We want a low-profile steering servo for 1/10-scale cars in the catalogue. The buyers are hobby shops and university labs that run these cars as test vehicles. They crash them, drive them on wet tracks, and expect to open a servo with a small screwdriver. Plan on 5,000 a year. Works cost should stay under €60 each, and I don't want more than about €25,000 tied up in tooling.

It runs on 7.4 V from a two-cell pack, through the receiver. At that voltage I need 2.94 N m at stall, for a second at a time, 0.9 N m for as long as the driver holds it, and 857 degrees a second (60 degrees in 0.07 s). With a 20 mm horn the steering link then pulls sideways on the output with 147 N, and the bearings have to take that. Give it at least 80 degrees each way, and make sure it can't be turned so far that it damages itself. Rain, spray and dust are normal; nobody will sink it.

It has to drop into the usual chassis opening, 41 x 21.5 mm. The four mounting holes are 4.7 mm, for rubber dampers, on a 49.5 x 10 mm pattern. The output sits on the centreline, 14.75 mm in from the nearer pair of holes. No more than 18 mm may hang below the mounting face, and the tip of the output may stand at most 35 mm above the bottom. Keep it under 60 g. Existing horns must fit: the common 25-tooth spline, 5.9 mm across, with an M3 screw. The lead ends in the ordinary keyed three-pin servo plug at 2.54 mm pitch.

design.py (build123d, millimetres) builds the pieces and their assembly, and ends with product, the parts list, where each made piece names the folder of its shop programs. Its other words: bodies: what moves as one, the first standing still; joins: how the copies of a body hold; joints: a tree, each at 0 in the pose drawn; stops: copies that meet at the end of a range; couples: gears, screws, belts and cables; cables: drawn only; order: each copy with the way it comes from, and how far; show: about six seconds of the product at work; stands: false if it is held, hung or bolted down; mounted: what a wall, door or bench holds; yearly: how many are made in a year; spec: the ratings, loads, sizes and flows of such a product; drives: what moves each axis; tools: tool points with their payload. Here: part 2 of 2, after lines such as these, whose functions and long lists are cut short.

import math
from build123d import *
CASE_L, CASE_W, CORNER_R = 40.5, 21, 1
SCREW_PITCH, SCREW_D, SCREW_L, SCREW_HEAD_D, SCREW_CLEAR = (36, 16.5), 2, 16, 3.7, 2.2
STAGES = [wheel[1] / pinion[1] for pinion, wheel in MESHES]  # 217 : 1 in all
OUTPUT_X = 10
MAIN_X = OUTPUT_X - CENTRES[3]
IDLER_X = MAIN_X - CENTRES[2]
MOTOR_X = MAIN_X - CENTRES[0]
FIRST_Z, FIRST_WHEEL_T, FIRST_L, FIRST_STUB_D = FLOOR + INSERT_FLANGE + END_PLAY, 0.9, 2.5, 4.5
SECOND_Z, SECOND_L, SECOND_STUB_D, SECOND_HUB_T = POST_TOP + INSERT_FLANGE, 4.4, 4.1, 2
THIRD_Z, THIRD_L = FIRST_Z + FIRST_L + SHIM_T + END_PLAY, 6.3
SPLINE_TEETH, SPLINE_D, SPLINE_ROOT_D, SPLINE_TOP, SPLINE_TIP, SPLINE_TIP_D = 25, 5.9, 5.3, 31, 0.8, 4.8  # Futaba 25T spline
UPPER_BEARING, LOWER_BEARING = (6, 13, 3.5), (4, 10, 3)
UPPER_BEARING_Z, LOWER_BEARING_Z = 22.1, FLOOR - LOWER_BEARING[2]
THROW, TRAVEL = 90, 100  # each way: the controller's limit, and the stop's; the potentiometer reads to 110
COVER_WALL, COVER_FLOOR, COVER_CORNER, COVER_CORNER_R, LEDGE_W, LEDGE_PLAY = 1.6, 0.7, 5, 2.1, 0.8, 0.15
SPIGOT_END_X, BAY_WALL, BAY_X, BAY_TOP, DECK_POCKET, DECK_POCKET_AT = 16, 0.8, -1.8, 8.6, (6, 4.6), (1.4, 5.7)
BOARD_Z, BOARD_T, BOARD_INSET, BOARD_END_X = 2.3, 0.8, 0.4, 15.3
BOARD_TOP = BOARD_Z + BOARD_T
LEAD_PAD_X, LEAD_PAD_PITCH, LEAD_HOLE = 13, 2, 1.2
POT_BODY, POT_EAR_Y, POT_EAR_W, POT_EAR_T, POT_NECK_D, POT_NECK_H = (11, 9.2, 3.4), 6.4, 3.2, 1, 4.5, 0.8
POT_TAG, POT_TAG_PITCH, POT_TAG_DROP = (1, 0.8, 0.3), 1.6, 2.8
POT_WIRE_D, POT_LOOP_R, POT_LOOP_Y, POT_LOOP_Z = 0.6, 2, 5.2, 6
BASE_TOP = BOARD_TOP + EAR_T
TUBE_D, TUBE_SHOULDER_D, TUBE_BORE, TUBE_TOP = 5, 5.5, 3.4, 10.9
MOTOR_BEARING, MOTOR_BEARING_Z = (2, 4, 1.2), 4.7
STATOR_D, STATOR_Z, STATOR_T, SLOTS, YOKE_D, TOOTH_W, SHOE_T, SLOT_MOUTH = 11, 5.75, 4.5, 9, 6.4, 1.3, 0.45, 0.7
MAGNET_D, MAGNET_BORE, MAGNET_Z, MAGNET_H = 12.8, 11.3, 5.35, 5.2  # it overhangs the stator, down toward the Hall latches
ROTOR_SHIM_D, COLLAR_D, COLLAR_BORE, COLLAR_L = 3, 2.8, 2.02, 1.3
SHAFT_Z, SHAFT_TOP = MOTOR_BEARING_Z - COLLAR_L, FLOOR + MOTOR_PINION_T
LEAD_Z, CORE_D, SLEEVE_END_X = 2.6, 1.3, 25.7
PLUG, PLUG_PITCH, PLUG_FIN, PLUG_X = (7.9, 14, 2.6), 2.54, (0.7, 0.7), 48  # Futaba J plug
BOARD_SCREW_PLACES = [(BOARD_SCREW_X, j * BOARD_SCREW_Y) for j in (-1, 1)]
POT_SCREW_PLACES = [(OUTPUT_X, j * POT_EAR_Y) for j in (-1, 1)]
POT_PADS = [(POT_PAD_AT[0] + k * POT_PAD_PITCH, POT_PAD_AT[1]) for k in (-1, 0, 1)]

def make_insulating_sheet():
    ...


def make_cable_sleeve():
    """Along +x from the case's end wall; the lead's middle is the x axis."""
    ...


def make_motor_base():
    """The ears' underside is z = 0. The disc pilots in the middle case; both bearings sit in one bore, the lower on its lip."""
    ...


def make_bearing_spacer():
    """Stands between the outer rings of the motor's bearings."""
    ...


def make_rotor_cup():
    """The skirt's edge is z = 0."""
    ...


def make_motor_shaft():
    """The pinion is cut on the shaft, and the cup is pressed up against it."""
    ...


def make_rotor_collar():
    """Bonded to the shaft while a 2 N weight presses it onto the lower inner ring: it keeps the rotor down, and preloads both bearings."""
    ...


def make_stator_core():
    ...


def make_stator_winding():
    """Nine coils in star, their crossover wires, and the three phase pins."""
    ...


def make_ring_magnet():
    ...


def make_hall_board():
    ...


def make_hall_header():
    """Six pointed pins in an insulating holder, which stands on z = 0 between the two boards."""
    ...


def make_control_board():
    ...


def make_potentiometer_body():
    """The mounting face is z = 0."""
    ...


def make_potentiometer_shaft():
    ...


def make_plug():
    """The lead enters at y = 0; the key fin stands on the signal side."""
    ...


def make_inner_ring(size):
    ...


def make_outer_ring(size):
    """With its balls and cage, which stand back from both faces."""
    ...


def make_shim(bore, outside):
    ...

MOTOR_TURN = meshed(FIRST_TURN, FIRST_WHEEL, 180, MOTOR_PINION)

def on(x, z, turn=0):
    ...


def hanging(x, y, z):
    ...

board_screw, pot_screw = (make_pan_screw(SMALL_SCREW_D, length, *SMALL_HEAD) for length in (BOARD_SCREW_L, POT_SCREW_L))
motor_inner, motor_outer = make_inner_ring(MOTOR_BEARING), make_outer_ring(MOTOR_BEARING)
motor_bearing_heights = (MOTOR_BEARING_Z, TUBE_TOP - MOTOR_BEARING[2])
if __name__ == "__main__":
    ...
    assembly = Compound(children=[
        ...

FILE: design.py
        on(OUTPUT_X, UPPER_BEARING_Z) * make_outer_ring(UPPER_BEARING),  # Upper bearing outer ring-1
        on(OUTPUT_X, LOWER_BEARING_Z) * make_inner_ring(LOWER_BEARING),  # Lower bearing inner ring-1
        on(OUTPUT_X, LOWER_BEARING_Z) * make_outer_ring(LOWER_BEARING),  # Lower bearing outer ring-1
        on(MOTOR_X, BOARD_TOP) * make_motor_base(),  # Motor base-1
        on(MOTOR_X, STATOR_Z) * make_stator_core(),  # Stator core-1
        on(MOTOR_X, STATOR_Z) * make_stator_winding(),  # Stator winding-1
        on(MOTOR_X, BASE_TOP) * make_hall_board(),  # Hall board-1
        on(MOTOR_X, BOARD_TOP) * make_hall_header(),  # Hall header-1
        on(MOTOR_X, MAGNET_Z) * make_ring_magnet(),  # Ring magnet-1
        on(MOTOR_X, MAGNET_Z) * make_rotor_cup(),  # Rotor cup-1
        on(MOTOR_X, SHAFT_Z, MOTOR_TURN) * make_motor_shaft(),  # Motor shaft-1
        on(MOTOR_X, TUBE_TOP) * make_shim(MOTOR_BEARING[0], ROTOR_SHIM_D),  # Rotor shim-1
        on(MOTOR_X, SHAFT_Z) * make_rotor_collar(),  # Rotor collar-1
        *[on(MOTOR_X, z) * motor_inner for z in motor_bearing_heights],  # Motor bearing inner ring
        *[on(MOTOR_X, z) * motor_outer for z in motor_bearing_heights],  # Motor bearing outer ring
        on(MOTOR_X, MOTOR_BEARING_Z + MOTOR_BEARING[2]) * make_bearing_spacer(),  # Bearing spacer-1
        on(OUTPUT_X, BAY_TOP) * make_potentiometer_body(),  # Potentiometer body-1
        on(OUTPUT_X, BAY_TOP) * make_potentiometer_shaft(),  # Potentiometer shaft-1
        *[hanging(x, y, BAY_TOP - POT_EAR_T) * pot_screw for x, y in POT_SCREW_PLACES],  # Potentiometer screw
        on(0, BOARD_Z) * make_control_board(),  # Control board-1
        *[hanging(x, y, BOARD_Z) * board_screw for x, y in BOARD_SCREW_PLACES],  # Board screw
        on(0, COVER_FLOOR) * make_insulating_sheet(),  # Insulating sheet-1
        on(CASE_L / 2, LEAD_Z) * make_cable_sleeve(),  # Cable sleeve-1
        on(PLUG_X, PLUG[2] / 2, -90) * make_plug(),  # Plug-1
    ])


def lead_core(k):
    """One core of the flat lead: k is -1 for ground, 0 for supply and 1 for signal."""
    y = k * CORE_D
    under = BOARD_Z - CORE_D / 2
    return [["case", [LEAD_PAD_X, k * LEAD_PAD_PITCH, under], [1, 0, 0]],
            ["case", [BOARD_END_X - 0.5, k * (LEAD_PAD_PITCH - 0.2), under], [1, -0.2 * k, 0]],
            ["case", [CASE_L / 2 - COVER_WALL, y, LEAD_Z], [1, 0, 0]],
            ["case", [SLEEVE_END_X - 0.5, y, LEAD_Z], [1, 0, 0]],
            ["case", [31.5, 0.97 * y, 1.2 + 0.35 * k], [1, 0, -0.24]],
            ["case", [38, y, CORE_D / 2], [1, 0, 0]],
            ["case", [PLUG_X, k * PLUG_PITCH, PLUG[2] / 2], [1, 0, 0]],
            ["case", [PLUG_X + 3, k * PLUG_PITCH, PLUG[2] / 2], [1, 0, 0]]]


def pot_wire(k):
    """One of three wires. Their loop beside the potentiometer lets the board and the motor be drawn out without unsoldering."""
    tag_x, tag_z = OUTPUT_X - POT_BODY[0] / 2 - POT_TAG[0], BAY_TOP - POT_TAG_DROP
    x, pad_y = POT_PADS[k + 1]
    return [["case", [tag_x, k * POT_TAG_PITCH, tag_z], [-1, 0.5, 0.7]],
            ["case", [x, POT_LOOP_Y, POT_LOOP_Z + POT_LOOP_R], [0, 1, 0]],
            ["case", [x, POT_LOOP_Y + POT_LOOP_R, POT_LOOP_Z], [0, 0, -1]],
            ["case", [x, POT_LOOP_Y, POT_LOOP_Z - POT_LOOP_R], [0, -1, 0]],
            ["case", [x, pad_y + POT_LOOP_R, BOARD_TOP + POT_LOOP_R], [0, -1, 0]],
            ["case", [x, pad_y, BOARD_TOP], [0, 0, -1]]]


def hinge(name, x, z):
    return {"name": name, "type": "hinge", "on": "case", "moves": name, "at": [x, 0, z], "axis": [0, 0, 1]}


def put(copies, way, travel):
    return {"put": copies, "from": [0, 0, way], "travel": travel}


def numbered(name, count):
    return [f"{name}-{k + 1}" for k in range(count)]


def bearing(name, k=1):
    return [f"{name} bearing inner ring-{k}", f"{name} bearing outer ring-{k}"]


ALUMINIUM, GEAR_STEEL, CASE_STEEL = "aluminium 6061-T6", "alloy steel 42CrMo4", "case-hardening steel 16MnCr5"
STATOR = "wound stator 11 x 4.5 for an outer-rotor brushless motor, 9 slots, 7.4 V, 4660 rpm a volt, 0.18 ohm, 10 A peak, class H wire"
POT = "conductive-plastic servo potentiometer 5k linear, 220 degrees, 2.5 mm shaft with a slit tang"
STALL_TORQUE = 2.94
RUBBER = {"material": "rubber NBR", "finish": "black rubber"}
RING = {"material": "bearing steel 100Cr6", "finish": "steel"}

product = {
    "name": "Low-profile brushless RC servo",
    "yearly": 5000,
    "pieces": {
        "Upper case": {"folder": "upper_case", "material": ALUMINIUM, "finish": "#252526 anodised aluminium"},
        "Middle case": {"folder": "middle_case", "material": ALUMINIUM, "finish": "#1a1a1b anodised aluminium"},
        "Bottom cover": {"folder": "bottom_cover", "material": ALUMINIUM, "finish": "#302f31 anodised aluminium"},
        "Pin insert": {"folder": "pin_insert", "material": "phosphor bronze", "finish": "bronze"},
        "First wheel": {"folder": "first_wheel", "material": GEAR_STEEL, "finish": "steel"},
        "First pinion": {"folder": "first_pinion", "material": GEAR_STEEL, "finish": "steel"},
        "Second wheel": {"folder": "second_wheel", "material": CASE_STEEL, "finish": "steel"},
        "Second pinion": {"folder": "second_pinion", "material": CASE_STEEL, "finish": "steel"},
        "Third wheel": {"folder": "third_wheel", "material": CASE_STEEL, "finish": "steel"},
        "Third pinion": {"folder": "third_pinion", "material": CASE_STEEL, "finish": "steel"},
        "Output gear": {"folder": "output_gear", "material": CASE_STEEL, "finish": "#c8cacd nickel"},
        "Stop pin": {"folder": "stop_pin", "material": GEAR_STEEL, "finish": "steel"},
        "Motor base": {"folder": "motor_base", "material": ALUMINIUM, "finish": "anodised aluminium"},
        "Bearing spacer": {"folder": "bearing_spacer", "material": "brass C360", "finish": "brass"},
        "Rotor cup": {"folder": "rotor_cup", "material": "free-cutting steel 11SMnPb30", "finish": "nickel"},
        "Motor shaft": {"folder": "motor_shaft", "material": "stainless steel 420", "finish": "stainless steel"},
        "Rotor collar": {"folder": "rotor_collar", "material": "brass C360", "finish": "brass"},
        "Hall board": {"folder": "hall_board", "material": "FR4", "finish": "green"},
        "Control board": {"folder": "control_board", "material": "FR4", "finish": "green"},
        "Insulating sheet": {"folder": "insulating_sheet", "material": "PET", "finish": "white plastic"},
        "Cable sleeve": {"folder": "cable_sleeve", "material": "rubber NBR", "finish": "#2b2f33 rubber"},
        "Stator core": {"bought": STATOR, "material": "electrical steel M270-35A", "finish": "steel", "grams": 1.6},
        "Stator winding": {"bought": STATOR, "material": "copper", "finish": "copper", "grams": 0.75},
        "Ring magnet": {"bought": "NdFeB rotor ring magnet 12.8 x 11.3 x 5.2 for a brushless motor, 12 poles, N38SH, 150 C", "material": "neodymium", "finish": "nickel", "grams": 1.1},
        "Hall header": {"bought": "board-to-board pin header 1x6, 1.27 mm pitch, 1 mm holder", "material": "PA6-GF30", "finish": "black plastic", "grams": 0.05},
        "Potentiometer body": {"bought": POT, "material": "PBT-GF30", "finish": "black plastic", "grams": 0.6},
        "Potentiometer shaft": {"bought": POT, "material": "acetal (POM)", "finish": "white plastic", "grams": 0.05},
        "Plug": {"bought": "Futaba J servo plug, 3 crimp contacts at 2.54 mm, keyed, 3 A lasting, 9 A peak", "material": "PA6", "finish": "black plastic", "grams": 0.6},
        "Upper bearing inner ring": {"bought": "ball bearing 618/6 open, 6 x 13 x 3.5", **RING, "grams": 0.6},
        "Upper bearing outer ring": {"bought": "ball bearing 618/6 open, 6 x 13 x 3.5", **RING, "grams": 1.3},
        "Lower bearing inner ring": {"bought": "ball bearing MR104 open, 4 x 10 x 3", **RING, "grams": 0.3},
        "Lower bearing outer ring": {"bought": "ball bearing MR104 open, 4 x 10 x 3", **RING, "grams": 0.7},
        "Motor bearing inner ring": {"bought": "ball bearing 672, 2 x 4 x 1.2", **RING, "grams": 0.02},
        "Motor bearing outer ring": {"bought": "ball bearing 672, 2 x 4 x 1.2", **RING, "grams": 0.04},
        "Main pin": {"bought": "needle roller 2.5 x 15.8, DIN 5402, hardened and ground", "material": "bearing steel 100Cr6, 62 HRC", "finish": "ground steel", "grams": 0.6},
        "Thrust shim": {"bought": "shim washer 2.5 x 3.5 x 0.2", "material": "phosphor bronze", "finish": "bronze"},
        "Rotor shim": {"bought": "shim washer 2 x 3 x 0.2", "material": "stainless steel 304", "finish": "stainless steel"},
        "Case screw": {"bought": "low pan head screw M2 x 16, cross recess", "material": "stainless steel 304", "finish": "stainless steel", "grams": 0.42,
                       "threads": [{"male": True, "d": SCREW_D, "pitch": 0.4, "from": [0, 0, 0], "to": [0, 0, -SCREW_L]}]},
        "Board screw": {"bought": "ISO7045 M1.6x5"},
        "Potentiometer screw": {"bought": "ISO7045 M1.6x3"},
        "Upper seam seal": {"bought": "O-ring 29 x 0.6 NBR", **RUBBER, "grams": 0.04},
        "Lower seam seal": {"bought": "O-ring 31 x 0.7 NBR", **RUBBER, "grams": 0.05},
        "Shaft seal": {"bought": "O-ring 5.9 x 0.6 NBR", **RUBBER, "grams": 0.01},
        "Screw seal": {"bought": "O-ring 2 x 0.5 NBR", **RUBBER, "grams": 0.002},
    },
    "bodies": {
        "case": ["Middle case-1"],
        "output": ["Output gear-1", "Stop pin-1", "Upper bearing inner ring-1", "Lower bearing inner ring-1", "Potentiometer shaft-1"],
        "third gear": ["Third wheel-1", "Third pinion-1"],
        "second gear": ["Second wheel-1", "Second pinion-1"],
        "first gear": ["First wheel-1", "First pinion-1"],
        "rotor": ["Motor shaft-1", "Rotor cup-1", "Ring magnet-1", "Rotor shim-1", "Rotor collar-1", *numbered("Motor bearing inner ring", 2)],
    },
    "joins": [
        *[[f"Pin insert-{k}", f"{case} case-1", "press"] for k, case in ((1, "Middle"), (2, "Middle"), (3, "Upper"), (4, "Upper"))],
        *[[f"{name} pinion-1", f"{name} wheel-1", "press"] for name in ("First", "Second", "Third")],
        ["Stop pin-1", "Output gear-1", "press"], ["Potentiometer shaft-1", "Output gear-1", "press"],  # the tang's leaves spring against the slot, and pull out by hand
        # The bearings' outer rings are pressed; their inner rings slip on, and stand against shoulders
        ["Upper bearing outer ring-1", "Upper case-1", "press"], ["Lower bearing outer ring-1", "Middle case-1", "press"],
        *[[ring, "Motor base-1", "press"] for ring in numbered("Motor bearing outer ring", 2)],
        ["Rotor cup-1", "Motor shaft-1", "press"], ["Rotor collar-1", "Motor shaft-1", "glue"], ["Ring magnet-1", "Rotor cup-1", "glue"],
        ["Stator core-1", "Motor base-1", "glue"], ["Hall board-1", "Motor base-1", "glue"],
        *[[part, board, "solder"] for part in ("Hall header-1", "Stator winding-1") for board in ("Hall board-1", "Control board-1")],
        ["Insulating sheet-1", "Bottom cover-1", "glue"],
        # All eight screws are set with a light thread locker, and the lead is bonded into its sleeve; neither is a join here
    ],
    "joints": [
        {**hinge("output", OUTPUT_X, UPPER_BEARING_Z), "range": [-TRAVEL, TRAVEL]},  # from stop to stop; the controller keeps within THROW, and a transmitter asks for about 60
        hinge("third gear", MAIN_X, THIRD_Z), hinge("second gear", IDLER_X, SECOND_Z), hinge("first gear", MAIN_X, FIRST_Z), hinge("rotor", MOTOR_X, STATOR_Z),
    ],
    "stops": [{"joint": "output", "at": way * TRAVEL, "between": ["Stop pin-1", "Upper case-1"]} for way in (-1, 1)],
    "couples": [
        {"follows": "third gear", "drive": "output", "ratio": -STAGES[3], "between": ["Third pinion-1", "Output gear-1"]},
        {"follows": "second gear", "drive": "third gear", "ratio": -STAGES[2], "between": ["Second pinion-1", "Third wheel-1"]},
        {"follows": "first gear", "drive": "second gear", "ratio": -STAGES[1], "between": ["First pinion-1", "Second wheel-1"]},
        {"follows": "rotor", "drive": "first gear", "ratio": -STAGES[0], "between": ["Motor shaft-1", "First wheel-1"]},
    ],
    # At 7.4 V the motor runs free at 33,500 rpm (60 degrees in 0.065 s), at 6 V in 0.08 s. Stalled, it is held to 10 A, which a hot winding passes too, and gives 20 mN m:
    # times 217, of which the greased teeth and bores pass 74%, 3.2 N m. That is 18 W in the winding; after about 1.5 s the controller, which watches
    # the current and the thermistor, falls back toward 2.8 A and 0.9 N m, whose 2 W the case sheds for good.
    "drives": [{"joint": "output", "by": ["Stator core-1", "Ring magnet-1"], "rated": 0.9, "peak": STALL_TORQUE, "speed": 857, "brake": False}],
    "tools": [{"on": "Output gear-1", "at": [OUTPUT_X, 0, SPLINE_TOP], "payload_kg": 15}],  # a servo carries no weight: this is a link's sideways pull on a 20 mm horn at stall
    # Rails: VBAT, 6.0 to 7.4 V (4.8 to 8.4), 4 A at stall and held to 9 A in a start, from the receiver through the plug and the lead's two 22 AWG cores to J1;
    #        VM, the same behind the shunt R1, in pulses of 10 A: D1 clamps it under 12 V, and U1 reads it and brakes in the winding when it rises;
    #        +3V3, 30 mA, from the regulator U2. It holds no cell and has no fuse; the plug's key keeps the poles right.
    # Motor: three half bridges Q1 to Q6 (15 A each at least, under 9 milliohms) with the gate drivers U3 to U5, through J2 and the winding's three pins; U1 limits the current, which it reads both ways by R1 and U7.
    #        While U1 is in reset, R9 to R11 and the drivers' own pull-downs hold all six switches off.
    # Hall latches and the winding's thermistor: on the Hall board, through the six-pin header to J3 and the controller U1.
    # Potentiometer: three 30 AWG wires to J4, and its wiper to U1.
    # Command and telemetry: the lead's third core to J1, through the two-way buffer U6 to U1; R8 holds it low while nothing drives it. There is no brake or stop button: it stops when its supply is cut.
    "cables": [
        *[{"d": CORE_D, "finish": "black plastic", "through": lead_core(k)} for k in (-1, 0, 1)],
        *[{"d": POT_WIRE_D, "finish": f"{colour} plastic", "through": pot_wire(k)} for k, colour in ((-1, "black"), (0, "yellow"), (1, "red"))],
    ],
    # Grease: synthetic lithium grease with MoS2, NLGI 1, friction 0.1 at most. Each mesh, running bore, insert, thrust face, output bearing and seal gets it as it goes in.
    "order": [
        {"group": "first gear", "steps": [{"put": ["First wheel-1"]}, put(["First pinion-1"], 1, 4)]},
        {"group": "second gear", "steps": [{"put": ["Second wheel-1"]}, put(["Second pinion-1"], 1, 7)]},
        {"group": "third gear", "steps": [{"put": ["Third wheel-1"]}, put(["Third pinion-1"], -1, 5)]},
        {"group": "output gear", "steps": [{"put": ["Output gear-1"]}, put(["Stop pin-1"], 1, 16)]},
        {"group": "rotor", "steps": [{"put": ["Rotor cup-1"]}, put(["Motor shaft-1"], 1, 11), put(["Ring magnet-1"], -1, 10), put(["Rotor shim-1"], -1, 9)]},
        # The header is soldered from above, and then the winding's pins from below, while both faces of the Hall board lie open
        {"group": "stator", "steps": [{"put": ["Hall board-1"]}, put(["Hall header-1"], -1, 4), put(["Stator core-1", "Stator winding-1"], 1, 5)]},
        {"group": "motor", "steps": [
            {"put": ["Motor base-1"]}, put(bearing("Motor", 1), 1, 8), put(["Bearing spacer-1"], 1, 7), put(bearing("Motor", 2), 1, 4),
            put(["@stator"], 1, 11), put(["@rotor"], 1, 9), put(["Rotor collar-1"], -1, 4)]},
        {"group": "upper case", "steps": [{"put": ["Upper case-1"]}, put(["Pin insert-3", "Pin insert-4"], -1, 16), put(["Shaft seal-1"], -1, 17), put(bearing("Upper"), -1, 16)]},
        {"group": "cover", "steps": [{"put": ["Bottom cover-1"]}, put(["Insulating sheet-1"], 1, 5)]},
        {"put": ["Middle case-1"]},
        put(["Pin insert-1", "Pin insert-2"], 1, 10),
        put(bearing("Lower"), 1, 9),
        put(["Upper seam seal-1"], 1, 9),
        {"put": ["@first gear"], "from": [0, 1, 0], "travel": 20},
        put(["Main pin-1"], 1, 12),
        put(["Thrust shim-1"], 1, 11),
        put(["@second gear"], 1, 12),
        put(["@output gear"], 1, 17),
        put(["@third gear"], 1, 16),
        put(["@upper case"], 1, 21),
        put(["@motor"], -1, 13),
        put(["Potentiometer body-1", "Potentiometer shaft-1"], -1, 20),
        put(numbered("Potentiometer screw", 2), -1, 12),
        put(["Control board-1"], -1, 4),
        put(numbered("Board screw", 2), -1, 7),
        put(["Lower seam seal-1"], -1, 5),
        put(["Cable sleeve-1"], -1, 6),
        put(["@cover"], -1, 5),
        put(numbered("Screw seal", 4), -1, 3),
        put(numbered("Case screw", 4), -1, 18),
        {"put": ["Plug-1"], "from": [1, 0, 0], "travel": 10},
    ],
    "show": [{"move": {"output": 60}, "seconds": 1}, {"move": {"output": -60}, "seconds": 1.4}, {"move": {"output": THROW}, "seconds": 1.4},
             {"move": {"output": -THROW}, "seconds": 1.4}, {"move": {"output": 0}, "seconds": 0.8}],
    "stands": False,
    "mounted": ["Upper case-1"],
    "spec": {"grams": 54, "volts": 7.4, "mates": [["Output gear-1", "M3"]],
             "loads": [{"joint": "output", "newton_metres": STALL_TORQUE}, {"on": "Output gear-1", "newtons": 147, "way": [0, 1, 0], "at": [OUTPUT_X, 0, SPLINE_TOP - 1]}]},
}
